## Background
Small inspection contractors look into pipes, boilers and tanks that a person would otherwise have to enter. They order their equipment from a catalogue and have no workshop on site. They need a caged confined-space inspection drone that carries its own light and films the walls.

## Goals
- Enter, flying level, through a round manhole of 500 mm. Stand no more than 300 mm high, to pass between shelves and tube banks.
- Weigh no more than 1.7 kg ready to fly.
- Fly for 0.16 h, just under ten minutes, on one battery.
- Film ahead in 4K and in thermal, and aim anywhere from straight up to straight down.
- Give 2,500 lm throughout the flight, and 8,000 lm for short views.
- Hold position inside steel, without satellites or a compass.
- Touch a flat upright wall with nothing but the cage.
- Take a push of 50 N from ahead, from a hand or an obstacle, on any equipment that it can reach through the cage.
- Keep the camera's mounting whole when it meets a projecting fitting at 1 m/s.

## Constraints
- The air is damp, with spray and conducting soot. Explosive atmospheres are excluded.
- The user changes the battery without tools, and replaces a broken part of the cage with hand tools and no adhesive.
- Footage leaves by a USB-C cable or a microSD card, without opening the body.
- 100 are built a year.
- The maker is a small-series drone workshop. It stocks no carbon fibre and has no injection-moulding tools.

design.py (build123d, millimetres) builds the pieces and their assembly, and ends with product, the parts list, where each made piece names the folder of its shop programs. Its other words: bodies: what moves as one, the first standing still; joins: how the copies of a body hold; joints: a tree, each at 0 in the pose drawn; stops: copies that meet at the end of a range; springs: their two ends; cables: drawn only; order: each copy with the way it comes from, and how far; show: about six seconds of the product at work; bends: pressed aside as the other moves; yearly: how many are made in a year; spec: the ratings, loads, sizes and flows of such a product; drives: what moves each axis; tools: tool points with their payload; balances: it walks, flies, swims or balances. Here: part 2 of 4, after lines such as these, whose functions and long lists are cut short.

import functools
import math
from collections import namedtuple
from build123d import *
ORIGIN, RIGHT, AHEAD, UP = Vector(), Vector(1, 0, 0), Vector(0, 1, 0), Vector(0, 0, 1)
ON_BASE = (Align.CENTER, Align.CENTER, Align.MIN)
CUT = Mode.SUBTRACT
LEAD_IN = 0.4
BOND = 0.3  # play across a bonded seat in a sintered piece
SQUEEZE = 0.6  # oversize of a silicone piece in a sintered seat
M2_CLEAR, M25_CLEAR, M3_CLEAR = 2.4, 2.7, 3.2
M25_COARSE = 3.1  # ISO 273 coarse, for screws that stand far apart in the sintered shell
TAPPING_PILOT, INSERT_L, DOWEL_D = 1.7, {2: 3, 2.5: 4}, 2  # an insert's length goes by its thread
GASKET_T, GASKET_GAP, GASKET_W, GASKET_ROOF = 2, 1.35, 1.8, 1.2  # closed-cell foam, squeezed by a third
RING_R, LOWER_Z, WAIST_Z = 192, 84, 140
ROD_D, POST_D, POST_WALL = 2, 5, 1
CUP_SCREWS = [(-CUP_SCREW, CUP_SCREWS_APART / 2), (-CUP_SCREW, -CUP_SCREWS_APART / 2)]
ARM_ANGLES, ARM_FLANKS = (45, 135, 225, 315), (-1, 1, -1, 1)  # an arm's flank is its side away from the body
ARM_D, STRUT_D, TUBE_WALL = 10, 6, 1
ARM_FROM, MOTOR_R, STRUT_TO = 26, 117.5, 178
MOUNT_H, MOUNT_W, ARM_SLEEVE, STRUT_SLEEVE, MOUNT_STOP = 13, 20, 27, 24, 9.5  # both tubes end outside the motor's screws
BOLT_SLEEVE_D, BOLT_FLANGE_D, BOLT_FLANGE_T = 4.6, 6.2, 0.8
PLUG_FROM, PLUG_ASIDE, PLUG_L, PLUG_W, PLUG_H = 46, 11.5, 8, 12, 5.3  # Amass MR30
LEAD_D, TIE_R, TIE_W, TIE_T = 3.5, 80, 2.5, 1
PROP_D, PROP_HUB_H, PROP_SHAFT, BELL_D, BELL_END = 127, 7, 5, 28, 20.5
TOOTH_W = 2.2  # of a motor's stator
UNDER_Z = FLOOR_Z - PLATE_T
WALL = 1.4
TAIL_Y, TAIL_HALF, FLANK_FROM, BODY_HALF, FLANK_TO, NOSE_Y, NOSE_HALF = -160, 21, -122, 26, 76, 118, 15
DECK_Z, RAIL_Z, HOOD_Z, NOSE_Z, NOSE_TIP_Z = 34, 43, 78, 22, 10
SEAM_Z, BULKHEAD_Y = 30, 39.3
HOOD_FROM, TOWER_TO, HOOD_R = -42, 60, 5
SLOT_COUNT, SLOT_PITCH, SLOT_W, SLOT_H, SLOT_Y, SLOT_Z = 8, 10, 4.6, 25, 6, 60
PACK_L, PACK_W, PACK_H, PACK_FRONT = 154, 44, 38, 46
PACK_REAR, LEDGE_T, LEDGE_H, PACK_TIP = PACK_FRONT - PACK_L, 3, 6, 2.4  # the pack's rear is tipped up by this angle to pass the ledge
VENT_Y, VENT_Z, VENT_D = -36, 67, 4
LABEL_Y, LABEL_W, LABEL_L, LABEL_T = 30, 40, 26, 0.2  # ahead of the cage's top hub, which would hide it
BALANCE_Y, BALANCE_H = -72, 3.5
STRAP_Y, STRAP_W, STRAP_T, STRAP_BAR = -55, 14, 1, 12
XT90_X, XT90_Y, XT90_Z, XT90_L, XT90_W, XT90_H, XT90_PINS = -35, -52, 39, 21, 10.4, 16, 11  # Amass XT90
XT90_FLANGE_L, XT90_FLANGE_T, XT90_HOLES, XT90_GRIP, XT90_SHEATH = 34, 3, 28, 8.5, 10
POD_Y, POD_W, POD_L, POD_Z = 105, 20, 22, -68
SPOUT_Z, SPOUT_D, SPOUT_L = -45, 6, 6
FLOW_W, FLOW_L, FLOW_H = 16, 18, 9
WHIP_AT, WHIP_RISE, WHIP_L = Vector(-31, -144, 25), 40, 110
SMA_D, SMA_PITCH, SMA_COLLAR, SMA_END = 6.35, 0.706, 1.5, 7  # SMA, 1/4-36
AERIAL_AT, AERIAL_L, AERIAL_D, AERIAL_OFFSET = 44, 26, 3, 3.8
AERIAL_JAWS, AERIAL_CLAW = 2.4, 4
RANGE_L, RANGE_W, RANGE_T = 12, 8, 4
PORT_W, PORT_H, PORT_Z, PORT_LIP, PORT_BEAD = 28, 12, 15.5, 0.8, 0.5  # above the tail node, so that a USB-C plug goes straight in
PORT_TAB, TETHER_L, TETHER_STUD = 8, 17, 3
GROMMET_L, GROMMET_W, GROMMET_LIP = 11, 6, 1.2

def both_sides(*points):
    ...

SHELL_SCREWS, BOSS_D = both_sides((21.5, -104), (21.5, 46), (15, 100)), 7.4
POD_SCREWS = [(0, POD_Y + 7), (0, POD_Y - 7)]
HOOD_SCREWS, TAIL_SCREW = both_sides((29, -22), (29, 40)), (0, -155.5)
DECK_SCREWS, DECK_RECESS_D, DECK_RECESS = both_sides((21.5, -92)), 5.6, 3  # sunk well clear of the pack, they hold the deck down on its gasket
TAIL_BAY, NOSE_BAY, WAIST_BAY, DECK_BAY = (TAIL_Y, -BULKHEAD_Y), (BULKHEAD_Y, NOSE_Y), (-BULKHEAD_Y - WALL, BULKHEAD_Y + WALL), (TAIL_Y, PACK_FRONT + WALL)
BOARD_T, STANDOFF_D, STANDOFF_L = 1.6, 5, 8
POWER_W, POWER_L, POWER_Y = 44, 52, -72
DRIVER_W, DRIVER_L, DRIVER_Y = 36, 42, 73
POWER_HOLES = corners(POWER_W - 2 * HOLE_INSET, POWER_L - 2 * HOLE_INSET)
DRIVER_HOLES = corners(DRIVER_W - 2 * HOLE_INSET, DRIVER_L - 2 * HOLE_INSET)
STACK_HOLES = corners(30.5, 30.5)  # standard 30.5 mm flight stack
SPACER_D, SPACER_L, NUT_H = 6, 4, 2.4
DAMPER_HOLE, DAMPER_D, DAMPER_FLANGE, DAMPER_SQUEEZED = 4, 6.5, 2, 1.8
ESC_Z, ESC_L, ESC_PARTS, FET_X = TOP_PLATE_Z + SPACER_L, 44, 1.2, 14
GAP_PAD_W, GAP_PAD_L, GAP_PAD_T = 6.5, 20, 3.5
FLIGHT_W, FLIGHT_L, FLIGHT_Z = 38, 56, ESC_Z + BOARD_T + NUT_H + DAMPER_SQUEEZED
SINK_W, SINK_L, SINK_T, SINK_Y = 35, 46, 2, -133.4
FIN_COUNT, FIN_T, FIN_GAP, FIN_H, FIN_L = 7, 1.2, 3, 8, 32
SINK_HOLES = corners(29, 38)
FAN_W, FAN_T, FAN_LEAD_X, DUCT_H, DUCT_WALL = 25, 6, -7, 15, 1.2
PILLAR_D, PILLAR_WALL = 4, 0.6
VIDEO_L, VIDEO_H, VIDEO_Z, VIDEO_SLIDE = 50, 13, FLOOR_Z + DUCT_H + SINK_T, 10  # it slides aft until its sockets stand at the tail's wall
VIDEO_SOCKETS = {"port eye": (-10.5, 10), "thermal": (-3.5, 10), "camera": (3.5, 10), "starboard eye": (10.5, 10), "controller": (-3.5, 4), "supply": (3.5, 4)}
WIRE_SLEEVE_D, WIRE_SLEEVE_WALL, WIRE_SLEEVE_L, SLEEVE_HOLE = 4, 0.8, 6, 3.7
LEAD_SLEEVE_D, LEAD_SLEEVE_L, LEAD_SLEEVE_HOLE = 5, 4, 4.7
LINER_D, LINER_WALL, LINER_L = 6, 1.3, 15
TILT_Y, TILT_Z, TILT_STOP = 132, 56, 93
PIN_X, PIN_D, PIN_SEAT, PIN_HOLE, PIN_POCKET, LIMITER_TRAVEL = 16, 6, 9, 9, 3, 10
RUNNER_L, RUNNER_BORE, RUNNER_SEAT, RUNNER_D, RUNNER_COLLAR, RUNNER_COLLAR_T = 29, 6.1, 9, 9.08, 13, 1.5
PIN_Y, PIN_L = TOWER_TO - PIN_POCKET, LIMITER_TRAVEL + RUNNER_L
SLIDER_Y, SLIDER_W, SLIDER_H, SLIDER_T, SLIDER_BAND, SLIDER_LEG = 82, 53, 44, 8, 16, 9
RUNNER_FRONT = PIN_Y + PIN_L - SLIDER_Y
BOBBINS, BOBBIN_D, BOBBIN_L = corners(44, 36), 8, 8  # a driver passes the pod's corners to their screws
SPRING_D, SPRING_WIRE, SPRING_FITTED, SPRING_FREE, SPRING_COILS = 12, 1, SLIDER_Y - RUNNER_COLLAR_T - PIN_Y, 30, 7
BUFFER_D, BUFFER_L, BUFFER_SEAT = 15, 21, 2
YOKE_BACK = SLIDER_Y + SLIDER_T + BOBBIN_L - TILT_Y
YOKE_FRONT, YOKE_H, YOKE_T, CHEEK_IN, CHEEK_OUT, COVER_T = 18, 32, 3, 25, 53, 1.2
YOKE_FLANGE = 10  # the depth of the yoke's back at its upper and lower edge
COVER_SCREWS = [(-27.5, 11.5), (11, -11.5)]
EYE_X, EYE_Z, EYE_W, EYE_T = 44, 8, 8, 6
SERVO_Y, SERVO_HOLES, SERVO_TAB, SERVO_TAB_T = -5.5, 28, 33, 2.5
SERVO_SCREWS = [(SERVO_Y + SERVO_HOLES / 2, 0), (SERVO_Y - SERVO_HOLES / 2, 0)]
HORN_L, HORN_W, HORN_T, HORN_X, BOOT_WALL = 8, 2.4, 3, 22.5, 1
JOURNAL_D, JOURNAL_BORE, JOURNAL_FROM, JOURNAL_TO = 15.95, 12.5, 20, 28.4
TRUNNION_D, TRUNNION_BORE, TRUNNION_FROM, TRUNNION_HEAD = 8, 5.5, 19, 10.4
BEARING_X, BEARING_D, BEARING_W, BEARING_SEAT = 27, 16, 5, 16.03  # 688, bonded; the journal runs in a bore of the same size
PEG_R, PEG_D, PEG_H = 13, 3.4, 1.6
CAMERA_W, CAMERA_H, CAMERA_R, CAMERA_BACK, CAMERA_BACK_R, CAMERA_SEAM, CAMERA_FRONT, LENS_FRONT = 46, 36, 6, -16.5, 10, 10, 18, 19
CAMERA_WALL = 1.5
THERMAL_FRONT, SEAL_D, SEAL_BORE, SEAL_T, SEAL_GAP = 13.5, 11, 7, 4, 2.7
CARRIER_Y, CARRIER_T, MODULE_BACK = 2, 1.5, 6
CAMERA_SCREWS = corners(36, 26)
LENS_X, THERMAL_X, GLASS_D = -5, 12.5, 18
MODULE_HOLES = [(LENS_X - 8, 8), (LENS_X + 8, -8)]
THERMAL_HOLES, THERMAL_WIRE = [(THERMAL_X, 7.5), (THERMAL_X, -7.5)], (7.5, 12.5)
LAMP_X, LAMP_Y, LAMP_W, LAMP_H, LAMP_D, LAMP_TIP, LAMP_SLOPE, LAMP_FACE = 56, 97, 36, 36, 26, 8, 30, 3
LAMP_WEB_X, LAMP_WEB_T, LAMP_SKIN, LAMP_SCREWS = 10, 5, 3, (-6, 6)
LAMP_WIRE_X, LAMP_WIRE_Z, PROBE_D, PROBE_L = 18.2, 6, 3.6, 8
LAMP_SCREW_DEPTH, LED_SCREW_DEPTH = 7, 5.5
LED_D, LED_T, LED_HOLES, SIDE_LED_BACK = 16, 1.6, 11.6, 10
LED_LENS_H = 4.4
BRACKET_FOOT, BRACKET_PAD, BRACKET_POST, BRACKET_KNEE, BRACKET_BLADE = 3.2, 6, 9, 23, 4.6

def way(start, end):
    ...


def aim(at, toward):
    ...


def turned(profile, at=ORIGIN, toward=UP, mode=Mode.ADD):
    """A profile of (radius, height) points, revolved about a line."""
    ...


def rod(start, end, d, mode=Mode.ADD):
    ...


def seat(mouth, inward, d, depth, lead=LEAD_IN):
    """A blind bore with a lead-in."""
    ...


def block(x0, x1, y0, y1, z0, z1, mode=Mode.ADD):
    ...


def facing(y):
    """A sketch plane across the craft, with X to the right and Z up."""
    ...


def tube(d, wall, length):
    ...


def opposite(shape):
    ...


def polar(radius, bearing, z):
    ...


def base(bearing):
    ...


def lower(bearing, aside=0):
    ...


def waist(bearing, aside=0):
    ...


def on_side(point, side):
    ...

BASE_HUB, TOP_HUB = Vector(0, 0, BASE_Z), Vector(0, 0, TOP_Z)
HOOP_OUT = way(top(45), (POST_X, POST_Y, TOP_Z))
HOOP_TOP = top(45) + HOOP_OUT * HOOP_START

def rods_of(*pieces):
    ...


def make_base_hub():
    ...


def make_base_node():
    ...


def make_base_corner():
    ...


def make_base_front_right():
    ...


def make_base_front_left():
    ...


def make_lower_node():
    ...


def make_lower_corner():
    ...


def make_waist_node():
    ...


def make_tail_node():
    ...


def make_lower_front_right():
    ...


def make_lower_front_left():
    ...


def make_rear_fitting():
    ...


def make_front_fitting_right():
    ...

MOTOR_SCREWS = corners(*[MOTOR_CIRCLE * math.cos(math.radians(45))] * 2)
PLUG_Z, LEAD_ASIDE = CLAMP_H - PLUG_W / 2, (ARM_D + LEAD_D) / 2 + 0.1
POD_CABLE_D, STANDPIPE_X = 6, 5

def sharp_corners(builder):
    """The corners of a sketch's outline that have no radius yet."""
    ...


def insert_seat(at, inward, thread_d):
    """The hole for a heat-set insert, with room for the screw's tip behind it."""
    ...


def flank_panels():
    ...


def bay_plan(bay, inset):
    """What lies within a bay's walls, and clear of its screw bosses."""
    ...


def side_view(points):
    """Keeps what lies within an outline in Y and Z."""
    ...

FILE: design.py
def make_hood():
    """The tub's lid: the battery's deck between two rails, and the slotted hood over the front of the pack."""
    inner, front = BODY_HALF - WALL, PACK_FRONT - BOND
    with BuildPart() as part:
        block(-BODY_HALF, BODY_HALF, FLANK_FROM + 4, front, DECK_Z, HOOD_Z)
        fillet(part.edges().filter_by(Axis.Y).group_by(Axis.Z)[-1], HOOD_R)
        side_view([(FLANK_FROM + 4, DECK_Z), (front, DECK_Z), (front, HOOD_Z + 1), (HOOD_FROM + 9, HOOD_Z + 1), (HOOD_FROM, HOOD_Z - 8), (HOOD_FROM, RAIL_Z), (PACK_REAR + 8, RAIL_Z)])
        with BuildSketch(facing(front)):
            with Locations((0, SEAM_Z)):
                RectangleRounded(2 * inner, 2 * (HOOD_Z - WALL - SEAM_Z), HOOD_R - WALL)
        extrude(amount=front - TAIL_Y, mode=CUT)
        # the deck, with a rim beneath that presses the gasket
        extrude(Pos(0, 0, SEAM_Z) * bay_plan((TAIL_Y, front), 0), DECK_Z - SEAM_Z, dir=UP)
        extrude(Pos(0, 0, SEAM_Z) * bay_plan(DECK_BAY, WALL + GASKET_W), DECK_Z - WALL - SEAM_Z, dir=UP, mode=CUT)
        # the ledge that the pack is lifted over
        with BuildSketch(Plane.YZ):
            back = PACK_REAR - 0.8
            Polygon((back, DECK_Z), (back, DECK_Z + LEDGE_H), (back - LEDGE_T / 2, DECK_Z + LEDGE_H), (back - LEDGE_T, DECK_Z), align=None)
        extrude(amount=18, both=True)
        # a closed trough for the strap, which passes under a bar on each side
        half, reach = STRAP_W / 2 + 0.5, PACK_W / 2 + STRAP_T + 0.6
        block(-inner, inner, STRAP_Y - half - 1.2, STRAP_Y + half + 1.2, SEAM_Z, DECK_Z)
        block(-reach, reach, STRAP_Y - half, STRAP_Y + half, SEAM_Z + 1, DECK_Z + 1, CUT)
        for side in (1, -1):
            block(side * (PACK_W / 2 - 0.2), side * (PACK_W / 2 - STRAP_BAR), STRAP_Y - half - 1, STRAP_Y + half + 1, DECK_Z - WALL, DECK_Z)
            with BuildSketch(Plane.YZ.offset(side * BODY_HALF)):
                with Locations((SLOT_Y, SLOT_Z)), GridLocations(SLOT_PITCH, 0, SLOT_COUNT, 1):
                    RectangleRounded(SLOT_W, SLOT_H, 1.2)
                with Locations((VENT_Y, VENT_Z)):
                    Circle(VENT_D / 2)
            extrude(amount=WALL + 0.5, both=True, mode=CUT)
        flank_panels()
        for x, y in HOOD_SCREWS:
            block(x, math.copysign(inner, x), y - 3, y + 3, SEAM_Z, DECK_Z)
            rod((x, y, SEAM_Z), (x, y, DECK_Z), 6.8)
        for x, y in [*HOOD_SCREWS, TAIL_SCREW, *DECK_SCREWS]:
            rod((x, y, SEAM_Z), (x, y, DECK_Z), M25_COARSE, CUT)
        for x, y in DECK_SCREWS:
            rod((x, y, DECK_Z - DECK_RECESS), (x, y, DECK_Z), DECK_RECESS_D, CUT)
    return part.part


def make_warning_label():
    """It lies on top of the hood, and tells the user to disarm the motors before reaching in."""
    with BuildPart() as part:
        with BuildSketch():
            RectangleRounded(LABEL_W, LABEL_L, 2)
        extrude(amount=LABEL_T)
    return part.part


def make_sensor_pod():
    """It holds the downward sensors below the propellers. Its spout drains the body and vents the barometer; the sensor's lead rises through a standpipe."""
    height, spout = UNDER_Z - POD_Z, SPOUT_Z - UNDER_Z
    sump = spout - SPOUT_D / 4
    with BuildPart() as part:
        with BuildSketch():
            RectangleRounded(POD_W, POD_L, 3)
        extrude(amount=-height)
        chamfer(part.edges().group_by(Axis.Z)[0], 0.8)
        rod((0, 0, spout), (-POD_W / 2 - SPOUT_L, 0, spout), SPOUT_D)
        for start, end in ((0, sump), (sump - WALL, FLOW_H + WALL - height)):
            with BuildSketch(Plane.XY.offset(start)):
                RectangleRounded(POD_W - 2.4, POD_L - 2.4, 1.8)
            extrude(amount=end - start, mode=CUT)
        with BuildSketch(Plane.XY.offset(-height)):
            RectangleRounded(FLOW_W + BOND, FLOW_L + BOND, 1.6)
        extrude(amount=FLOW_H, mode=CUT)
        block(2 - FLOW_W / 2, FLOW_W / 2 - 2, 2 - FLOW_L / 2, FLOW_L / 2 - 2, -height, FLOW_H + WALL - height, CUT)
        rod((0, 0, spout), (-POD_W, 0, spout), SPOUT_D / 2, CUT)
        rod((STANDPIPE_X, 0, sump), (STANDPIPE_X, 0, sump + 6), POD_CABLE_D + 2.4)
        rod((STANDPIPE_X, 0, sump - WALL), (STANDPIPE_X, 0, sump + 6), POD_CABLE_D, CUT)
        for x, y in POD_SCREWS:
            rod((x, y - POD_Y, 0), (x, y - POD_Y, -8), BOSS_D)
            insert_seat((x, y - POD_Y, 0), -UP, 2.5)
    return part.part


def make_port_plug():
    """A dust cap over the USB-C socket and the memory card, with a tab to peel it by and a tether; its bead snaps behind the lip."""
    with BuildPart() as part:
        for z, height, over in ((0, 1.2, 3), (0, -PORT_LIP, SQUEEZE / 2), (-PORT_LIP, PORT_LIP - WALL, 2 * PORT_BEAD)):
            with BuildSketch(Plane.XY.offset(z)):
                RectangleRounded(PORT_W + over, PORT_H + over, 2 + over / 2)
            extrude(amount=height)
        chamfer(part.edges().group_by(Axis.Z)[0], 0.3)
        with BuildSketch():
            RectangleRounded(PORT_W - 2, PORT_H - 2, 1)
        extrude(amount=-WALL, mode=CUT)
        with BuildSketch(Plane.XY.offset(1.2)):
            with Locations((PORT_W / 2 - 1, 0)):
                SlotOverall(PORT_H - 2, 2, rotation=90)
        extrude(amount=PORT_TAB)
        block(-1.5, 1.5, -PORT_H / 2, -TETHER_L, 0, 1)
        r = TETHER_STUD / 2 + 0.1
        turned([(0, -WALL - 1.6), (r - 0.6, -WALL - 1.6), (r + 0.6, -WALL - 0.3), (r + 0.6, -WALL), (r, -WALL), (r, 0), (r + 1.2, 0), (r + 1.2, 1), (0, 1)], (0, -TETHER_L, 0))
    return part.part


def make_aerial_clip():
    """It lies on a tail rod, whose axis is Z. The video aerial snaps into its two claws, and stays with the craft when the crown comes off."""
    length = AERIAL_L - 4
    with BuildPart() as part:
        with BuildSketch():
            with Locations((AERIAL_OFFSET / 2, 0)):
                SlotCenterToCenter(AERIAL_OFFSET, AERIAL_D + 2)
            Circle((ROD_D + BOND) / 2, mode=CUT)
            Rectangle(4, ROD_D + BOND, align=(Align.MAX, Align.CENTER), mode=CUT)
            with Locations((AERIAL_OFFSET, 0)):
                Circle(AERIAL_D / 2, mode=CUT)
                Polygon((0, -AERIAL_JAWS / 2), (1.4, -AERIAL_JAWS / 2), (3, -2.2), (3, 2.2), (1.4, AERIAL_JAWS / 2), (0, AERIAL_JAWS / 2), align=None, mode=CUT)
        extrude(amount=length)
        block(AERIAL_OFFSET - 1, 10, -5, 5, AERIAL_CLAW, length - AERIAL_CLAW, CUT)
    return part.part


# ---------------------------------------------------------------- electronics

def standoff(d, thread_d, length):
    with BuildPart() as part:
        Cylinder(d / 2, length, align=ON_BASE)
        chamfer(part.edges().filter_by(GeomType.CIRCLE).sort_by(Axis.Z)[-1], 0.3)
        Hole(thread_d / 2, depth=2 * length)
    return part.part


def make_standoff():
    """Tapped M2.5 right through."""
    return standoff(STANDOFF_D, 2.5, STANDOFF_L)


def make_stack_spacer():
    """Tapped M3; it locks a stack screw to the top plate as a stud."""
    return standoff(SPACER_D, 3, SPACER_L)


def make_lead_sleeve():
    """It seals a motor's lead into the top plate."""
    return tube(LEAD_SLEEVE_D, WIRE_SLEEVE_WALL, LEAD_SLEEVE_L)


def make_wire_sleeve():
    return tube(WIRE_SLEEVE_D, WIRE_SLEEVE_WALL, WIRE_SLEEVE_L)


def make_cable_liner():
    """Pressed into the trunnion, it closes on the camera cable: a seal and a strain relief."""
    return tube(LINER_D, LINER_WALL, LINER_L)


def board(width, length, *drillings):
    with BuildPart() as part:
        with BuildSketch():
            RectangleRounded(width, length, 2)
            for holes, hole_d in drillings:
                with Locations(*holes):
                    Circle(hole_d / 2, mode=CUT)
        extrude(amount=BOARD_T)
    return part.part


def make_power_board():
    return board(POWER_W, POWER_L, (POWER_HOLES, M25_CLEAR))


def make_lamp_driver():
    return board(DRIVER_W, DRIVER_L, (DRIVER_HOLES, M25_CLEAR))


def make_flight_controller():
    return board(FLIGHT_W, FLIGHT_L, (STACK_HOLES, DAMPER_HOLE))


def make_heat_sink():
    """The video unit sits on Z = 0; the fins hang in the duct, over the fan."""
    with BuildPart() as part:
        with BuildSketch():
            RectangleRounded(SINK_W, SINK_L, 3)
            with Locations(*SINK_HOLES):
                Circle(M25_CLEAR / 2, mode=CUT)
        extrude(amount=-SINK_T)
        with BuildSketch(Plane.XY.offset(-SINK_T)):
            with GridLocations(FIN_T + FIN_GAP, 0, FIN_COUNT, 1):
                Rectangle(FIN_T, FIN_L)
        extrude(amount=-FIN_H)
    return part.part


def make_air_duct():
    """It walls the fan and the fins off from the electronics: air comes up through the floor, runs along the fins and leaves downward at both ends."""
    fan = FAN_W + BOND
    with BuildPart() as part:
        with BuildSketch():
            RectangleRounded(SINK_W, SINK_L, 3)
            RectangleRounded(SINK_W - 2 * DUCT_WALL, SINK_L - 2 * DUCT_WALL, 3 - DUCT_WALL, mode=CUT)
            with Locations(*SINK_HOLES):
                Circle(3)
            with Locations(*SINK_HOLES):
                Circle((PILLAR_D + BOND) / 2, mode=CUT)
        extrude(amount=DUCT_H)
        with BuildSketch():
            Rectangle(SINK_W - DUCT_WALL, fan + 2 * DUCT_WALL)
            Rectangle(fan, fan, mode=CUT)
        extrude(amount=FAN_T + 0.5)
        block(FAN_LEAD_X - 1, FAN_LEAD_X + 1, 0, SINK_L, 0, 2, CUT)  # the fan's lead is bedded here in sealant
    return part.part


def make_sink_pillar():
    """It takes a screw's load past the nylon duct."""
    return tube(PILLAR_D, PILLAR_WALL, DUCT_H)


# ---------------------------------------------------------------- head; the origin of yoke and camera lies on the tilt axis

def make_slider():
    with BuildPart() as part:
        with BuildSketch() as plate:
            RectangleRounded(SLIDER_W, SLIDER_H, 4)
            with Locations((0, SLIDER_H / 2), (0, -SLIDER_H / 2)):
                Rectangle(SLIDER_W - 2 * SLIDER_LEG, SLIDER_H - SLIDER_BAND, mode=CUT)
            fillet(sharp_corners(plate), 3.5)
            with Locations((PIN_X, 0), (-PIN_X, 0)):
                Circle(RUNNER_SEAT / 2, mode=CUT)
            with Locations(*BOBBINS):
                Circle(2.5 / 2, mode=CUT)
        extrude(amount=SLIDER_T)
    return part.part


def make_runner():
    """A long plain bearing, pressed into the slider up to its collar at Z = 0 and then reamed again. It slides under a knock up to 70 mm off centre."""
    r, bore, back = RUNNER_D / 2, RUNNER_BORE / 2, RUNNER_FRONT - RUNNER_L
    with BuildPart() as part:
        turned([(bore, back), (r, back), (r, -RUNNER_COLLAR_T), (RUNNER_COLLAR / 2, -RUNNER_COLLAR_T), (RUNNER_COLLAR / 2, 0), (r, 0),
                (r, RUNNER_FRONT - LEAD_IN), (r - LEAD_IN, RUNNER_FRONT), (bore, RUNNER_FRONT)])
    return part.part


def make_guide_pin():
    """It is bonded into the tower below Z = 0, with the slider on as its jig; its end is tapped M3 for the stop."""
    r = PIN_D / 2
    with BuildPart() as part:
        turned([(0, -PIN_SEAT), (r - LEAD_IN, -PIN_SEAT), (r, LEAD_IN - PIN_SEAT), (r, PIN_L - LEAD_IN), (r - LEAD_IN, PIN_L), (0, PIN_L)])
        rod(UP * PIN_L, UP * (PIN_L - PIN_HOLE), 3, CUT)
    return part.part


def make_buffer():
    """Natural rubber of 60 Shore A."""
    with BuildPart() as part:
        Cylinder(BUFFER_D / 2, BUFFER_L, align=ON_BASE)
    return part.part


def make_limiter_spring():
    return tube(SPRING_D, SPRING_WIRE, SPRING_FITTED)


def cheek_outline(inset=0):
    with BuildSketch() as outline:
        with Locations(((YOKE_BACK + YOKE_FRONT) / 2, 0)):
            Rectangle(YOKE_FRONT - YOKE_BACK - 2 * inset, YOKE_H - 2 * inset)
        fillet(outline.vertices().group_by(Axis.X)[-1], 5 - inset)
    return outline.sketch


def make_yoke():
    rim, edge = CHEEK_OUT - COVER_T, YOKE_H / 2 - 1
    with BuildPart() as part:
        # the back is a channel, so that a knock does not spread the cheeks off the pod's journal
        block(-CHEEK_IN - 1, CHEEK_IN + 1, YOKE_BACK, YOKE_BACK + YOKE_FLANGE, -edge, edge)
        block(-CHEEK_IN - 1, CHEEK_IN + 1, YOKE_BACK + YOKE_T, YOKE_BACK + YOKE_FLANGE, YOKE_T - edge, edge - YOKE_T, CUT)
        for side in (1, -1):
            outward = RIGHT * side
            extrude(Plane.YZ.offset(side * CHEEK_IN) * cheek_outline(), rim - CHEEK_IN, dir=outward)
            extrude(Plane.YZ.offset(side * BEARING_X) * cheek_outline(1.2), CHEEK_OUT, dir=outward, mode=CUT)
            for y, z in COVER_SCREWS:
                rod((side * (rim - 9.5), y, z), (side * rim, y, z), 5.4)
                block(side * (rim - 9.5), side * rim, y - 1.5, y + 1.5, z, math.copysign(YOKE_H / 2 - 0.5, z))
                rod((side * (rim - 9.5), y, z), (side * rim, y, z), TAPPING_PILOT, CUT)
            # the navigation camera's pocket
            x, half = side * EYE_X, (EYE_W + BOND) / 2
            block(x - half - 1.2, x + half + 1.2, YOKE_FRONT - EYE_T - 1.2, YOKE_FRONT - 0.6, EYE_Z - half - 1.2, EYE_Z + half + 1.2)
            block(x - half, x + half, YOKE_FRONT - EYE_T, YOKE_FRONT + 1, EYE_Z - half, EYE_Z + half, CUT)
            rod((x, YOKE_FRONT - EYE_T - 2, EYE_Z + 2), (x, YOKE_FRONT - EYE_T + 1, EYE_Z + 2), 3, CUT)
            rod((x, YOKE_BACK - 1, 0), (x, YOKE_BACK + 2, 0), 9, CUT)
            rod((side * PIN_X, YOKE_BACK, 0), (side * PIN_X, YOKE_BACK + YOKE_T, 0), RUNNER_SEAT + 4, CUT)
        for x, z in BOBBINS:
            with BuildSketch(facing(YOKE_BACK + YOKE_T)):
                with Locations((x, z - math.copysign(BOBBIN_D / 2, z))):
                    SlotCenterToCenter(BOBBIN_D, BOBBIN_D, rotation=90)
            extrude(amount=YOKE_T)
            rod((x, YOKE_BACK, z), (x, YOKE_BACK + YOKE_T, z), M25_CLEAR, CUT)
        # port: the journal's bore
        rod((-CHEEK_IN - 1, 0, 0), (-JOURNAL_TO, 0, 0), BEARING_D + 4)
        seat((-JOURNAL_TO, 0, 0), RIGHT, BEARING_SEAT, JOURNAL_TO - CHEEK_IN + 1)
        # two lugs catch the pod's peg just past each end of the tilt
        for sense in (1, -1):
            at = Vector(CHEEK_IN, -PEG_R, 0).rotate(Axis.X, sense * (TILT_STOP + 2 * math.degrees(math.asin(PEG_D / 2 / PEG_R))))
            rod(at + RIGHT, at - RIGHT * PEG_H, PEG_D)
        # starboard: the bearing's seat
        rod((CHEEK_IN + 1, 0, 0), (BEARING_X + BEARING_W, 0, 0), BEARING_D + 4)
        seat((BEARING_X + BEARING_W, 0, 0), -RIGHT, BEARING_SEAT, BEARING_W)
        rod((CHEEK_IN, 0, 0), (BEARING_X + 1, 0, 0), BEARING_D - 2.5, CUT)
    return part.part


def cheek_cover(outward):
    with BuildPart() as part:
        with BuildSketch(Plane.YZ):
            add(cheek_outline())
            with Locations(*COVER_SCREWS):
                Circle(M2_CLEAR / 2, mode=CUT)
        extrude(amount=COVER_T, dir=outward)
        with BuildSketch(Plane.YZ):
            with Locations((-8, YOKE_H / 2 - 2.1), (-8, 2.1 - YOKE_H / 2)):
                Rectangle(26, 1.4)
        extrude(amount=1.2, dir=-outward)
    return part.part


def make_cheek_cover_right():
    return cheek_cover(RIGHT)


def make_cheek_cover_left():
    """It carries the servo on two posts."""
    post = CHEEK_OUT - COVER_T - SERVO_TAB - SERVO_TAB_T
    with BuildPart() as part:
        add(cheek_cover(-RIGHT))
        for y, z in SERVO_SCREWS:
            rod((0, y, z), (post, y, z), 4.6)
            rod((post - 8, y, z), (post, y, z), TAPPING_PILOT, CUT)
    return part.part


def camera_outline(inset=0):
    with BuildSketch() as outline:
        RectangleRounded(CAMERA_W - 2 * inset, CAMERA_H - 2 * inset, CAMERA_R - inset)
    return outline.sketch


def camera_back(inset):
    """The cup, or the room inside it; it is rounded to swing clear of the guide pins."""
    half = CAMERA_W / 2 - inset
    with BuildPart() as part:
        block(-half, half, CAMERA_BACK + inset, CAMERA_SEAM, inset - CAMERA_H / 2, CAMERA_H / 2 - inset)
        fillet(part.edges().filter_by(Axis.X).group_by(Axis.Y)[0], CAMERA_BACK_R - inset)
        fillet([e for e in part.edges() if abs(e.center().X) > half - 0.1 and e.center().Y < CAMERA_SEAM - 0.1], CAMERA_R - inset)
    return part.part


def horn_outline(over):
    with BuildSketch() as outline:
        SlotOverall(HORN_L + 2 * over, HORN_W + 2 * over, rotation=90)
    return outline.sketch


def make_camera_cup():
    half, face = CAMERA_W / 2, CHEEK_IN - 0.6
    with BuildPart() as part:
        add(camera_back(0))
        rod((half - 4, -PEG_R, 0), (half + PEG_H, -PEG_R, 0), PEG_D)
        add(camera_back(CAMERA_WALL), mode=CUT)
        for x, z in CAMERA_SCREWS:
            rod((x, -7, z), (x, CARRIER_Y, z), 7.4)
            rod((x, -7, z), (x, CARRIER_Y, z), TAPPING_PILOT, CUT)
        # to port, a groove for the journal, and within it a blind pocket for the horn's boot
        rod((-face, 0, 0), (1.7 - JOURNAL_FROM, 0, 0), JOURNAL_D + 3)
        outer, inner, depth = (JOURNAL_D + BOND) / 2, (JOURNAL_BORE - BOND) / 2, face - JOURNAL_FROM
        turned([(0, 0), (outer + LEAD_IN, 0), (outer, LEAD_IN), (outer, depth), (inner, depth), (inner, face - HORN_X + 0.2), (0, face - HORN_X + 0.2)], (-face, 0, 0), RIGHT, CUT)
        extrude(Plane.YZ.offset(-HORN_X) * horn_outline(BOOT_WALL), HORN_T + 0.4, dir=RIGHT, mode=CUT)
        # to starboard, the trunnion's seat
        rod((half - 1, 0, 0), (TRUNNION_FROM, 0, 0), TRUNNION_D + 3)
        rod((half - 1, 0, 0), (face, 0, 0), TRUNNION_D + 3.6)
        seat((face, 0, 0), -RIGHT, TRUNNION_D + BOND, 7)
    return part.part


def make_journal():
    """It carries the pod's port side in the yoke, so that no knock reaches the servo's shaft."""
    r, bore, length = JOURNAL_D / 2, JOURNAL_BORE / 2, JOURNAL_TO - JOURNAL_FROM
    with BuildPart() as part:
        turned([(bore, 0), (r, 0), (r, length - LEAD_IN), (r - LEAD_IN, length), (bore, length)])
    return part.part


def make_horn_boot():
    """It passes the horn's torque to the pod without backlash, and lets the servo sit a little off the axis."""
    with BuildPart() as part:
        with BuildSketch():
            add(horn_outline(BOOT_WALL + 0.1))
            add(horn_outline(-0.05), mode=CUT)
        extrude(amount=HORN_T)
    return part.part


def make_module_spacer():
    return tube(PILLAR_D, PILLAR_WALL, MODULE_BACK)


def make_camera_cover():
    seam = CAMERA_SEAM + GASKET_GAP
    with BuildPart() as part:
        extrude(facing(CAMERA_FRONT) * camera_outline(), CAMERA_FRONT - seam)
        fillet(part.edges().group_by(Axis.Y)[-1], 2)
        rod((LENS_X, CAMERA_FRONT - 1, 0), (LENS_X, LENS_FRONT, 0), GLASS_D + 3)
        extrude(facing(CAMERA_FRONT - CAMERA_WALL) * camera_outline(CAMERA_WALL), CAMERA_FRONT, mode=CUT)
        for x, z in CAMERA_SCREWS:
            rod((x, CARRIER_Y + CARRIER_T, z), (x, CAMERA_FRONT - 1, z), 4.8)
            rod((x, seam + 1, z), (x, CAMERA_FRONT - 1, z), 7.4)
            rod((x, 0, z), (x, CAMERA_FRONT, z), M2_CLEAR, CUT)
            rod((x, CAMERA_FRONT - 2.5, z), (x, CAMERA_FRONT + 1, z), 4.6, CUT)
        rod((LENS_X, seam, 0), (LENS_X, LENS_FRONT, 0), GLASS_D - 2.5, CUT)
        seat((LENS_X, LENS_FRONT, 0), -AHEAD, GLASS_D + BOND, 1.5, 0.3)
        rod((THERMAL_X, THERMAL_FRONT + SEAL_GAP, 0), (THERMAL_X, CAMERA_FRONT - 1, 0), SEAL_D + 1)
        rod((THERMAL_X, seam, 0), (THERMAL_X, CAMERA_FRONT + 1, 0), SEAL_BORE + 1, CUT)
    return part.part


def make_camera_gasket():
    with BuildPart() as part:
        with BuildSketch():
            add(camera_outline())
            add(camera_outline(CAMERA_WALL), mode=CUT)
        extrude(amount=GASKET_T)
    return part.part


def make_thermal_seal():
    return tube(SEAL_D, (SEAL_D - SEAL_BORE) / 2, SEAL_T)


def make_camera_carrier():
    with BuildPart() as part:
        with BuildSketch() as plate:
            add(camera_outline(CAMERA_WALL + 0.3))
            with Locations((CAMERA_W / 2, 0), (-CAMERA_W / 2, 0)):
                Rectangle(10, 19.6, mode=CUT)
            fillet(sharp_corners(plate), 1)
            with Locations((LENS_X, 0)):
                Circle(7.5, mode=CUT)
            with Locations(*CAMERA_SCREWS, *MODULE_HOLES, *THERMAL_HOLES):
                Circle(M2_CLEAR / 2, mode=CUT)
            with Locations(THERMAL_WIRE):
                Circle(SLEEVE_HOLE / 2, mode=CUT)
        extrude(amount=CARRIER_T)
    return part.part


TRUNNION_SHANK = TRUNNION_D - 0.03  # bonded into the inner ring
TRUNNION_L = BEARING_X + BEARING_W - TRUNNION_FROM


def make_trunnion():
    """Hollow, for the camera cable; its head bears on the inner ring at Z = 0."""
    r, bore = TRUNNION_SHANK / 2, TRUNNION_BORE / 2
    with BuildPart() as part:
        turned([(bore, -TRUNNION_L), (r - LEAD_IN, -TRUNNION_L), (r, LEAD_IN - TRUNNION_L), (r, 0), (TRUNNION_HEAD / 2, 0), (TRUNNION_HEAD / 2, 1.5), (bore, 1.5)])
    return part.part


# ---------------------------------------------------------------- lamps; a housing is drawn with its light toward +Z

LAMP_SHOULDER = LAMP_W - (LAMP_H - LAMP_TIP) / 2 / math.tan(math.radians(LAMP_SLOPE))
LED_SEATS = [Plane((x, 0, LAMP_D), x_dir=AHEAD, z_dir=UP) for x in (LAMP_WEB_X, LAMP_WEB_X + LED_D + 0.5)]
for sign in (1, -1):
    along = Vector(math.cos(math.radians(LAMP_SLOPE)), -sign * math.sin(math.radians(LAMP_SLOPE)), 0)
    LED_SEATS.append(Plane(Vector(LAMP_SHOULDER, sign * LAMP_H / 2, LAMP_D - SIDE_LED_BACK) + along * 13, x_dir=along, z_dir=UP.cross(along) * sign))
LED_SCREWS = [(s.from_local_coords((x, 0, 0)), s.z_dir) for s in LED_SEATS for x in (LED_HOLES / 2, -LED_HOLES / 2)]


def lamp_outline(inset=0):
    with BuildSketch() as outline:
        half = [(0, -LAMP_H / 2), (LAMP_SHOULDER, -LAMP_H / 2), (LAMP_W, -LAMP_TIP / 2)]
        Polygon(*half, *[(x, -y) for x, y in reversed(half)], align=None)
        if inset:
            offset(amount=-inset)
        else:
            fillet(outline.vertices(), 1.5)
    return outline.sketch


def lamp_pocket():
    with BuildSketch() as pocket:
        add(lamp_outline(LAMP_SKIN))
        with Locations((LAMP_WEB_X + LAMP_WEB_T / 2, 0)):
            Rectangle(LAMP_W - LAMP_WEB_X - LAMP_WEB_T / 2 - 6, LAMP_H, align=(Align.MIN, Align.CENTER), mode=Mode.INTERSECT)
        fillet(pocket.vertices(), 3)
    return pocket.sketch


LAMP_SLOT = (1.5, LAMP_WEB_X - LAMP_WEB_T / 2)


def make_lamp_housing():
    """A heat sink for four LEDs: two shine ahead, one up and out, one down and out."""
    with BuildPart() as part:
        extrude(lamp_outline(), LAMP_D)
        extrude(lamp_pocket(), LAMP_D - LAMP_FACE, dir=UP, mode=CUT)
        block(*LAMP_SLOT, -LAMP_H, LAMP_H, -1, LAMP_D - LAMP_FACE, CUT)
        for y in LAMP_SCREWS:
            rod((LAMP_WEB_X, y, 0), (LAMP_WEB_X, y, LAMP_SCREW_DEPTH), 2.5, CUT)
        for at, normal in LED_SCREWS:
            rod(at, at - normal * LED_SCREW_DEPTH, 2, CUT)
        for sign in (1, -1):
            rod((LAMP_WIRE_X, sign * LAMP_WIRE_Z, 1), (LAMP_WIRE_X, sign * LAMP_WIRE_Z, LAMP_D), SLEEVE_HOLE, CUT)
    return part.part


@functools.cache
def make_lamp_bracket_right():
    """It stands on a front motor mount, its origin on the motor's axis, and braces against the arm. Brace and blade pass between the motor's screws."""
    along, saddle, toe = polar(1, 45, 0), (ARM_D - MOUNT_H) / 2, -ARM_SLEEVE - 8
    pad = Vector(LAMP_X + LAMP_WEB_X, LAMP_Y, TILT_Z) - along * MOTOR_R - UP * MOUNT_H / 2
    with BuildPart() as part:
        with BuildSketch():
            RectangleRounded(MOUNT_W, MOUNT_W, 4, rotation=45)
            with Locations(Rot(0, 0, 45)), Locations(*MOTOR_SCREWS):
                Circle((BOLT_SLEEVE_D + BOND) / 2, mode=CUT)
        extrude(amount=BRACKET_FOOT)
        with BuildSketch(Plane(ORIGIN, x_dir=along, z_dir=along.cross(UP))) as frame:
            Polygon((toe, saddle), (-ARM_SLEEVE - 2.5, saddle), (-ARM_SLEEVE - 0.5, 0), (0, 0), (0, BRACKET_KNEE), (-5, BRACKET_KNEE), (toe, 2.5), align=None)
            Polygon((toe + 10, 4.5), (-6, 4.5), (-6, 17.5), align=None, mode=CUT)
            fillet(frame.face().inner_wires()[0].vertices(), 1.2)
        extrude(amount=1.5, both=True)
        turned([(0, 1), (BRACKET_POST / 2, 1), (BRACKET_POST / 2, BRACKET_KNEE + 2), (BRACKET_POST / 2 - 1.5, BRACKET_KNEE + 4.5), (0, BRACKET_KNEE + 4.5)])
        with BuildSketch(Plane(ORIGIN, x_dir=UP.cross(along), z_dir=along)):
            Polygon((-9, 1), (9, 1), (6, BRACKET_KNEE - 8), (21, BRACKET_KNEE + 7), (21, BRACKET_KNEE + 16), (11, BRACKET_KNEE + 16), (-4, BRACKET_KNEE + 1), align=None)
        extrude(amount=BRACKET_BLADE / 2, both=True)
        with BuildSketch(facing(pad.Y)):
            with Locations((pad.X, pad.Z - 4)):
                RectangleRounded(9, 29, 3)
            with Locations((pad.X + 2.5, pad.Z - 14)):
                RectangleRounded(14, 9, 3)
            with Locations(*[(pad.X, pad.Z + z) for z in LAMP_SCREWS]):
                Circle(M25_CLEAR / 2, mode=CUT)
        extrude(amount=BRACKET_PAD)
        block(pad.X - 10, pad.X + 15, pad.Y, pad.Y + 10, pad.Z - 25, pad.Z, CUT)
    return part.part


def make_lamp_bracket_left():
    return opposite(make_lamp_bracket_right())


# ---------------------------------------------------------------- bought parts

def make_motor_stator():
    """Base, bearing tube and twelve-slot stack of a 2207 outrunner, hanging from Z = 0."""
    with BuildPart() as part:
        with BuildSketch():
            Circle(BELL_D / 2)
            with PolarLocations(16.5, 3, start_angle=-90, angular_range=270):
                Circle(6, mode=CUT)
            with Locations(*MOTOR_SCREWS):
                Circle(3 / 2, mode=CUT)
        extrude(amount=-4.5)
        rod((0, 0, -4), (0, 0, -16), 11)
        with BuildSketch(Plane.XY.offset(-8)):
            Circle(11)
            Circle(10.2, mode=CUT)
            with PolarLocations(10.6, 12, start_angle=15):
                Rectangle(2, 1.2, mode=CUT)
            with PolarLocations(7.8, 12):
                Rectangle(5.4, TOOTH_W)
        extrude(amount=-7)
        turned([(0, 0), (4.5, 0), (4.5, -6), (3.6, -6), (3.6, -12), (4.5, -12), (4.5, -16), (0, -16)], mode=CUT)
    return part.part

def make_motor_winding():
    with BuildPart() as part:
        turned([(6.2, -6.4), (9.6, -6.4), (10, -6.8), (10, -16.2), (9.6, -16.6), (6.2, -16.6)])
        with BuildSketch(Plane.XY.offset(-8)):
            with PolarLocations(7.8, 12):
                Rectangle(5.4, TOOTH_W)
        extrude(amount=-7, mode=CUT)
    return part.part


def make_motor_bearing():
    return tube(9, 2.48, 4)


def make_motor_rotor():
    """Bell with fourteen magnets, and the shaft with its M5 propeller stud."""
    r, stud = BELL_D / 2, PROP_SHAFT / 2
    with BuildPart() as part:
        turned([(0, -0.6), (2.8, -0.6), (2.8, -1.95), (2, -1.95), (2, -16.05), (2.8, -16.05), (2.8, -17.6), (r - 1.1, -17.6), (r - 1.1, -6), (r, -6), (r, -18),
                (r - 2, 0.6 - BELL_END), (7, 0.6 - BELL_END), (7, -BELL_END), (stud, -BELL_END), (stud, -BELL_END - 16.5), (stud - 0.5, -BELL_END - 17), (0, -BELL_END - 17)])
        with BuildSketch(Plane.XY.offset(-7.5)):
            with PolarLocations(12.15, 14):
                Rectangle(1.8, 4)
        extrude(amount=-8)
        with BuildSketch(Plane.XY.offset(-17)):
            with PolarLocations(9.7, 6):
                SlotOverall(7, 4, rotation=90)
        extrude(amount=-4, mode=CUT)
    return part.part


PROP_PITCH = 109
BLADE = [(5, 7, 2.4), (12, 9, 2), (22, 14, 1.7), (34, 16, 1.5), (46, 14, 1.3), (56, 10, 1.1), (61, 6, 0.9), (PROP_D / 2, 2, 0.5)]  # radius, chord, thickness


@functools.cache
def make_propeller_ccw():
    """It lifts when it turns counterclockwise, seen from above."""
    with BuildPart() as blade:
        for radius, chord, thickness in BLADE:
            twist = min(math.degrees(math.atan2(PROP_PITCH, 2 * math.pi * radius)), 34)
            with BuildSketch(Plane.YZ.offset(radius).rotated((twist, 0, 0))):
                with BuildLine():
                    ThreePointArc((-chord / 2, 0), (0, thickness), (chord / 2, 0))
                    Line((chord / 2, 0), (-chord / 2, 0))
                make_face()
        loft()
    with BuildPart() as part:
        Cylinder(7, PROP_HUB_H)
        with PolarLocations(0, 3):
            add(blade.part)
        Hole((PROP_SHAFT + 0.05) / 2)
    return part.part


def make_propeller_cw():
    return opposite(make_propeller_ccw())


def make_battery():
    with BuildPart() as part:
        Box(PACK_W, PACK_L, PACK_H, align=ON_BASE)
        fillet(part.edges(), 2.5)
        with Locations((-12, BALANCE_Y - PACK_FRONT + PACK_L / 2, PACK_H)):  # the balance plug, taped down
            Box(15, 7, BALANCE_H, align=ON_BASE)
    return part.part


def make_battery_strap():
    height = PACK_H + WALL
    with BuildPart() as part:
        with BuildSketch(Plane.XZ) as loop:
            with Locations((0, height / 2 - WALL)):
                RectangleRounded(PACK_W + 2 * STRAP_T, height + 2 * STRAP_T, STRAP_T + 0.2)
                Rectangle(PACK_W, height, mode=CUT)
        extrude(amount=STRAP_W / 2, both=True)
    return part.part


def xt90_outline(inset=0):
    with BuildSketch() as outline:
        Rectangle(XT90_W - 2 * inset, XT90_L - 2 * inset)
        chamfer(outline.vertices().group_by(Axis.Y)[0], 3.2 - inset / 2)
    return outline.sketch


def make_battery_socket():
    with BuildPart() as part:
        extrude(xt90_outline(), -XT90_H)
        with BuildSketch():
            RectangleRounded(XT90_W, XT90_FLANGE_L, 3)
            with GridLocations(0, XT90_HOLES, 1, 2):
                Circle(M2_CLEAR / 2, mode=CUT)
        extrude(amount=-XT90_FLANGE_T)
        extrude(xt90_outline(1), -10.2, mode=CUT)
    return part.part


def make_battery_plug():
    with BuildPart() as part:
        extrude(xt90_outline(), XT90_GRIP)
        extrude(xt90_outline(0.98), -10)
    return part.part


def make_plug_sheath():
    """It covers the plug's solder cups, and is what the fingers pull on."""
    with BuildPart() as part:
        extrude(xt90_outline(), XT90_SHEATH)
        chamfer(part.edges().group_by(Axis.Z)[-1], 1)
    return part.part


def make_motor_socket():
    with BuildPart() as part:
        with BuildSketch(Plane.YZ):
            with Locations((0, PLUG_H / 2)):
                Rectangle(PLUG_W, PLUG_H)
        extrude(amount=PLUG_L)
        chamfer(part.edges().filter_by(Axis.X).group_by(Axis.Z)[-1], 1.2)
        block(PLUG_L - 5, PLUG_L, -4.6, 4.6, 0.9, PLUG_H - 1.1, CUT)
    return part.part


def make_motor_plug():
    with BuildPart() as part:
        block(0, PLUG_L, -PLUG_W / 2, PLUG_W / 2, 0, PLUG_H)
        chamfer(part.edges().filter_by(Axis.X).group_by(Axis.Z)[-1], 1.2)
        block(-4.8, 0, -4.62, 4.62, 0.88, PLUG_H - 1.08)
    return part.part


def make_cable_tie():
    """Drawn up round an arm, whose axis is X, and the motor's lead."""
    def round_both(gap):
        with BuildSketch() as outline:
            Circle(ARM_D / 2 + gap)
            with Locations((LEAD_ASIDE, 0)):
                Circle(LEAD_D / 2 + gap)
            slope = (ARM_D - LEAD_D) / 2 / LEAD_ASIDE
            touch = Vector(slope, math.sqrt(1 - slope ** 2))
            upper = [touch * (ARM_D / 2 + gap), RIGHT * LEAD_ASIDE + touch * (LEAD_D / 2 + gap)]
            Polygon(*[(p.X, -p.Y) for p in upper], *[(p.X, p.Y) for p in reversed(upper)], align=None)
        return outline.sketch

    with BuildPart() as part:
        with BuildSketch(Plane.YZ):
            add(round_both(TIE_T))
            with Locations((-ARM_D / 2 - 2, 0)):
                Rectangle(3.6, 4)
            add(round_both(0), mode=CUT)
        extrude(amount=TIE_W / 2, both=True)
    return part.part


def make_speed_controller():
    with BuildPart() as part:
        with BuildSketch():
            RectangleRounded(40, ESC_L, 3)
            with Locations(*STACK_HOLES):
                Circle(M3_CLEAR / 2, mode=CUT)
        extrude(amount=BOARD_T)
        for z, amount in ((BOARD_T, ESC_PARTS), (0, -ESC_PARTS)):
            with BuildSketch(Plane.XY.offset(z)):
                with GridLocations(2 * FET_X, 7, 2, 3), GridLocations(3.8, 0, 2, 1):
                    Rectangle(3.2, 5)
                with GridLocations(11, 16, 2, 2):
                    Rectangle(5, 5)
            extrude(amount=amount)
    return part.part


def make_gap_pad():
    with BuildPart() as part:
        Box(GAP_PAD_W, GAP_PAD_L, GAP_PAD_T, align=ON_BASE)
    return part.part


def make_stack_damper():
    """A grommet that holds the flight controller on both faces and in its hole; the board lies on Z = 0."""
    r, neck, bore = DAMPER_D / 2, DAMPER_HOLE / 2 + 0.05, 1.5
    with BuildPart() as part:
        turned([(bore, -DAMPER_FLANGE), (r, -DAMPER_FLANGE), (r, 0), (neck, 0), (neck, BOARD_T), (r, BOARD_T), (r, BOARD_T + DAMPER_FLANGE), (bore, BOARD_T + DAMPER_FLANGE)])
    return part.part


def make_grommet():
    """It is slit, to go round leads that have their plugs on."""
    with BuildPart() as part:
        with BuildSketch():
            RectangleRounded(GROMMET_L + 2 * GROMMET_LIP, GROMMET_W + 2 * GROMMET_LIP, 1)
            SlotOverall(GROMMET_L - 3, 2.6, mode=CUT)
        extrude(amount=WALL / 2 + GROMMET_LIP, both=True)
        with BuildSketch():
            Rectangle(2 * GROMMET_L, 2 * GROMMET_L)
            RectangleRounded(GROMMET_L + SQUEEZE / 2, GROMMET_W + SQUEEZE / 2, 2, mode=CUT)
        extrude(amount=WALL / 2, both=True, mode=CUT)
    return part.part


def make_fan():
    with BuildPart() as part:
        with BuildSketch():
            RectangleRounded(FAN_W, FAN_W, 2)
            Circle(FAN_W / 2 - 0.7, mode=CUT)
        extrude(amount=FAN_T)
        Cylinder(6, FAN_T, align=ON_BASE)
        with Locations((0, 0, FAN_T - 1)), PolarLocations(9, 3):
            Box(7, 1.2, 1, align=ON_BASE)
        with Locations((0, 0, FAN_T / 2 - 0.5)), PolarLocations(8.4, 7):
            Box(5.4, 4.4, 0.5, rotation=(35, 0, 0))
    return part.part


def make_video_unit():
    """USB-C and the memory card lie in its rear face; the sockets for its leads in its front."""
    with BuildPart() as part:
        with BuildSketch():
            RectangleRounded(SINK_W, VIDEO_L, 3)
        extrude(amount=VIDEO_H)
        for x, y in SINK_HOLES:
            rod((x, y, 0), (x, y, 7.5), 2.5, CUT)
        with BuildSketch(facing(-VIDEO_L / 2)):
            with Locations((-6.5, PORT_Z - VIDEO_Z)):
                SlotOverall(8.4, 2.6)
            with Locations((5.5, PORT_Z - VIDEO_Z)):
                Rectangle(11.2, 1)
        extrude(amount=-6, mode=CUT)
        with BuildSketch(facing(VIDEO_L / 2)):
            with Locations(*VIDEO_SOCKETS.values()):
                Rectangle(5.6, 3)
        extrude(amount=2, mode=CUT)
    return part.part


def make_receiver():
    with BuildPart() as part:
        Box(14, 22, 4, align=ON_BASE)
        fillet(part.edges().filter_by(Axis.Z), 1)
    return part.part


def make_antenna_jack():
    with BuildPart() as part:
        turned([(0, -8), (2.5, -8), (2.5, 0), (4, 0), (4, SMA_COLLAR), (SMA_D / 2, SMA_COLLAR), (SMA_D / 2, SMA_END), (0, SMA_END)])
    return part.part


def make_whip_antenna():
    with BuildPart() as part:
        turned([(0, SMA_END), (SMA_D / 2, SMA_END), (SMA_D / 2, SMA_COLLAR + 0.5), (4, SMA_COLLAR + 0.5), (4, 9), (1.8, 13), (1.1, 18), (1.1, WHIP_L - 1), (0.5, WHIP_L), (0, WHIP_L)])
    return part.part


def make_video_aerial():
    with BuildPart() as part:
        turned([(0, 0), (AERIAL_D / 2, 0), (AERIAL_D / 2, AERIAL_L - 4), (2.2, AERIAL_L - 4), (2.2, AERIAL_L - 1), (1.2, AERIAL_L), (0, AERIAL_L)])
    return part.part


def make_range_sensor():
    with BuildPart() as part:
        Box(RANGE_L, RANGE_W, RANGE_T, align=ON_BASE)
        with Locations((2, 0, RANGE_T), (-2, 0, RANGE_T)):
            Hole(1.2, 0.5)
    return part.part


def make_flow_sensor():
    with BuildPart() as part:
        with BuildSketch():
            RectangleRounded(FLOW_W, FLOW_L, 1.5)
        extrude(amount=FLOW_H)
        with Locations((0, 3.5, 0)):
            Hole(3.5, 1)
        with Locations((2.5, -4.5, 0), (-2.5, -4.5, 0)):
            Hole(1.5, 0.6)
    return part.part


def make_navigation_camera():
    with BuildPart() as part:
        Box(EYE_W, EYE_W, EYE_T, align=ON_BASE)
        turned([(0, EYE_T), (3, EYE_T), (3, EYE_T + 1.5), (2, EYE_T + 1.5), (1.5, EYE_T + 1), (0, EYE_T + 1.3)])
    return part.part


def make_camera_module():
    """Its front lies on Z = 0; the M12 lens points along +Z."""
    with BuildPart() as part:
        with BuildSketch():
            RectangleRounded(22, 22, 4)
        extrude(amount=-10)
        turned([(0, 0), (7, 0), (7, 9), (6, 9), (6, 14), (7, 14), (7, 20), (5.5, 20), (5, 19.2), (0, 20.2)])
        for x, z in MODULE_HOLES:
            rod((x - LENS_X, -z, 0), (x - LENS_X, -z, -5), 2, CUT)
    return part.part


def make_thermal_core():
    with BuildPart() as part:
        Box(11, 20, 5, align=ON_BASE)
        Box(11, 11.5, 10, align=ON_BASE)
        turned([(0, 10), (3.5, 10), (3.5, 14), (2.5, 14), (1.5, 13), (0, 13)])
        for x, z in THERMAL_HOLES:
            rod((0, z, 0), (0, z, 5), 2, CUT)
    return part.part


def make_lens_glass():
    with BuildPart() as part:
        Cylinder(GLASS_D / 2, 1, align=ON_BASE)
    return part.part


def make_servo_case():
    with BuildPart() as part:
        block(-51, -29, SERVO_Y - 11.5, SERVO_Y + 11.5, -6, 6)
        block(-SERVO_TAB - SERVO_TAB_T, -SERVO_TAB, SERVO_Y - 16, SERVO_Y + 16, -6, 6)
        rod((-29, 0, 0), (-CHEEK_IN - 0.2, 0, 0), 11.6)
        rod((-32, 0, 0), (-CHEEK_IN, 0, 0), 4.9, CUT)
        for y, z in SERVO_SCREWS:
            rod((-SERVO_TAB - 3, y, z), (-SERVO_TAB, y, z), M2_CLEAR, CUT)
    return part.part


def make_servo_horn():
    """The output shaft, with a hub that ends in a blade."""
    with BuildPart() as part:
        extrude(Plane.YZ.offset(-HORN_X) * horn_outline(0), HORN_T, dir=RIGHT)
        chamfer(part.edges().group_by(Axis.X)[-1], LEAD_IN)
        rod((-HORN_X, 0, 0), (-CHEEK_IN, 0, 0), HORN_L + 1)
        rod((-CHEEK_IN, 0, 0), (-31.9, 0, 0), 4.8)
    return part.part


def make_bearing_outer_ring():
    return tube(BEARING_D, 2.5, BEARING_W)


def make_bearing_inner_ring():
    return tube(TRUNNION_D + 2.6, 1.3, BEARING_W)


def make_bobbin():
    with BuildPart() as part:
        turned([(0, -6), (1.25, -6), (1.25, 0), (BOBBIN_D / 2, 0), (BOBBIN_D / 2, 1), (3.3, 2.5), (3.3, BOBBIN_L - 2.5), (BOBBIN_D / 2, BOBBIN_L - 1), (BOBBIN_D / 2, BOBBIN_L),
                (1.25, BOBBIN_L), (1.25, BOBBIN_L - 4), (0, BOBBIN_L - 4)])
    return part.part


def make_washer():
    return tube(7, 1.9, 0.5)


def make_led():
    with BuildPart() as part:
        Cylinder(LED_D / 2, LED_T, align=ON_BASE)
        with Locations((LED_HOLES / 2, 0), (-LED_HOLES / 2, 0)):
            Hole(1.1, 2 * LED_T)
        with Locations((0, 0, LED_T)):
            Box(5, 5, 0.8, align=ON_BASE)
        with Locations((0, 0, LED_T + 0.8)):
            Sphere(2.3, arc_size1=0, align=ON_BASE)
    return part.part


def make_led_lens():
    """It is bedded in clear silicone over the emitter and its solder pads, between the two screws, with a groove for the wires."""
    with BuildPart() as part:
        with BuildSketch(Plane.XZ):
            with BuildLine():
                Polyline((0, LED_LENS_H), (0, 0), (LED_D / 2, 0), (LED_D / 2, 1.6))
                TangentArc((0, LED_LENS_H), (LED_D / 2, 1.6), tangent=(1, 0))
            make_face()
        revolve(axis=Axis.Z)
        Box(5.2, 5.2, 1, align=ON_BASE, mode=CUT)
        Box(1.2, LED_D, 1, align=ON_BASE, mode=CUT)
        Cylinder(2.4, 3.3, align=ON_BASE, mode=CUT)
        with BuildSketch():
            with GridLocations(LED_HOLES + 3, 0, 2, 1):
                SlotCenterToCenter(3, 4.2)
        extrude(amount=LED_LENS_H, mode=CUT)
    return part.part


def make_thermistor():
    with BuildPart() as part:
        Cylinder(PROBE_D / 2, PROBE_L, align=ON_BASE)
        chamfer(part.edges().group_by(Axis.Z)[-1], LEAD_IN)
    return part.part


def screw(d, length, head_d, head_h, key, domed=False):
    with BuildPart() as part:
        crown = [(head_d / 2, 0.25), (head_d * 0.42, head_h * 0.65), (head_d * 0.28, head_h)] if domed else [(head_d / 2, head_h - 0.2), (head_d / 2 - 0.2, head_h)]
        turned([(0, -length), (d * 0.38, -length), (d / 2, d * 0.12 - length), (d / 2, 0), (head_d / 2, 0), *crown, (0, head_h)])
        with BuildSketch(Plane.XY.offset(head_h)):
            RegularPolygon(key / 2, 6, major_radius=False)
        extrude(amount=-head_h * 0.6, mode=CUT)
    return part.part


def make_m3_screw(length):
    return screw(3, length, 5.7, 1.65, 2, True)


def make_m25_screw(length):
    return screw(2.5, length, 4.7, 1.4, 1.5, True)


def make_m2_screw(length):
    return screw(2, length, 3.8, 2, 1.5)


def make_tapping_screw(length):
    with BuildPart() as part:
        turned([(0, -length), (0.2, -length), (1.1, 1.76 - length), (1.1, 0), (2.1, 0), (2.1, 1), (1.4, 1.8), (0, 1.8)])
        with Locations((0, 0, 1.8)):
            Box(2.2, 0.5, 2, mode=CUT)
            Box(0.5, 2.2, 2, mode=CUT)
    return part.part


def make_locknut(d, across, hex_h, height):
    with BuildPart() as part:
        with BuildSketch():
            RegularPolygon(across / 2, 6, major_radius=False)
        extrude(amount=hex_h)
        turned([(0, 0), (across * 0.47, 0), (across * 0.47, height - 0.6), (across * 0.4, height), (0, height)])
        Hole(d / 2, 2 * height)
    return part.part


def make_nut():
    with BuildPart() as part:
        with BuildSketch():
            RegularPolygon(5.5 / 2, 6, major_radius=False)
            Circle(3 / 2, mode=CUT)
        extrude(amount=NUT_H)
    return part.part


def make_dowel(length):
    with BuildPart() as part:
        Cylinder(DOWEL_D / 2, length, align=ON_BASE)
        chamfer(part.edges().filter_by(GeomType.CIRCLE), 0.2)
    return part.part


def make_insert(d):
    with BuildPart() as part:
        turned([(d / 2, 0), (d / 2 + 0.5, 0), (d / 2 + 0.5, -INSERT_L[d]), (d / 2, -INSERT_L[d])])
    return part.part


# ---------------------------------------------------------------- places

CRAFT = Pos(0, 0, WAIST_Z)
FLIP = Rot(180, 0, 0)
OUTWARD = Rot(0, 90, 0)
FORWARD = Rot(-90, 0, 0)
ARMS = [CRAFT * Rot(0, 0, angle) for angle in ARM_ANGLES]
FLANKS = [arm if flank > 0 else arm * FLIP for arm, flank in zip(ARMS, ARM_FLANKS)]
PLUGS = [arm * Pos(PLUG_FROM, flank * (PLUG_ASIDE - PLUG_H / 2), PLUG_Z) * Rot(-90 * flank, 0, 0) for arm, flank in zip(ARMS, ARM_FLANKS)]
MOUNTS = [arm * Pos(MOTOR_R, 0, 0) for arm in ARMS]
MOTORS = [mount * Pos(0, 0, -MOUNT_H / 2) for mount in MOUNTS]
PROPS = [motor * Pos(0, 0, -BELL_END - PROP_HUB_H / 2) * Rot(0, 0, turn) for motor, turn in zip(MOTORS, (-50, -15, 45, 10))]
CUP_PLACES = [arm * Pos(RING_R + x, y, 0) * FLIP for arm in ARMS for x, y in CUP_SCREWS]
MOTOR_BOLTS = [mount * Pos(x, y, 0) for mount in MOUNTS for x, y in MOTOR_SCREWS]
HEAD = CRAFT * Pos(0, TILT_Y, TILT_Z)
LAMPS = [CRAFT * Location(Plane((side * LAMP_X, LAMP_Y, TILT_Z), x_dir=RIGHT * side, z_dir=AHEAD)) for side in (1, -1)]
LAMP_WIRE, LAMP_FRONT = LAMP_X + LAMP_WIRE_X, LAMP_Y + LAMP_D
HOOPS = [Location(Plane(on_side(HOOP_TOP, side), x_dir=on_side(HOOP_OUT, side), z_dir=UP)) for side in (1, -1)]
AERIAL_ROD = rods_of("Tail rod")[1]
AERIAL_UP = way(AERIAL_ROD.foot, AERIAL_ROD.head)
AERIAL_SIDE = (AERIAL_UP * AERIAL_UP.X - RIGHT).normalized()
AERIAL = Location(Plane(AERIAL_ROD.foot + AERIAL_UP * AERIAL_AT, x_dir=AERIAL_SIDE, z_dir=AERIAL_UP))


def round_cage(point, *bearings):
    """Places of a node that is drawn for the starboard beam."""
    return [Location(point(b), 90 - b) for b in bearings]


def upright(points, z, under=False):
    return [CRAFT * Pos(x, y, z) * (FLIP if under else Pos()) for x, y in points]


def on_head(points, y, toward=AHEAD):
    return [HEAD * aim((x, y, z), toward) for x, z in points]


def on_pins(y):
    return on_head(both_sides((PIN_X, 0)), y - TILT_Y)


if __name__ == "__main__":
    def copies(shape, places):
        return [place * shape for place in places]

    assembly = Compound(children=[
        Location(BASE_HUB) * make_base_hub(),  # Base hub-1
        *copies(make_base_node(), round_cage(base, 90, -90, 180)),  # Base node
        *copies(make_base_corner(), round_cage(base, 135, -135)),  # Base corner
        Location(base(45)) * make_base_front_right(),  # Base front right-1
        Location(base(-45)) * make_base_front_left(),  # Base front left-1
        *copies(make_lower_node(), round_cage(lower, 90, -90, 180)),  # Lower node
        *copies(make_lower_corner(), round_cage(lower, 135, -135)),  # Lower corner
        Location(lower(45)) * make_lower_front_right(),  # Lower front right-1
        Location(lower(-45)) * make_lower_front_left(),  # Lower front left-1
        *copies(make_waist_node(), round_cage(waist, 90, -90)),  # Waist node
        Location(waist(180)) * make_tail_node(),  # Tail node-1
        *copies(make_rear_fitting(), round_cage(waist, 135, -135)),  # Rear fitting
        Location(waist(45)) * make_front_fitting_right(),  # Front fitting right-1
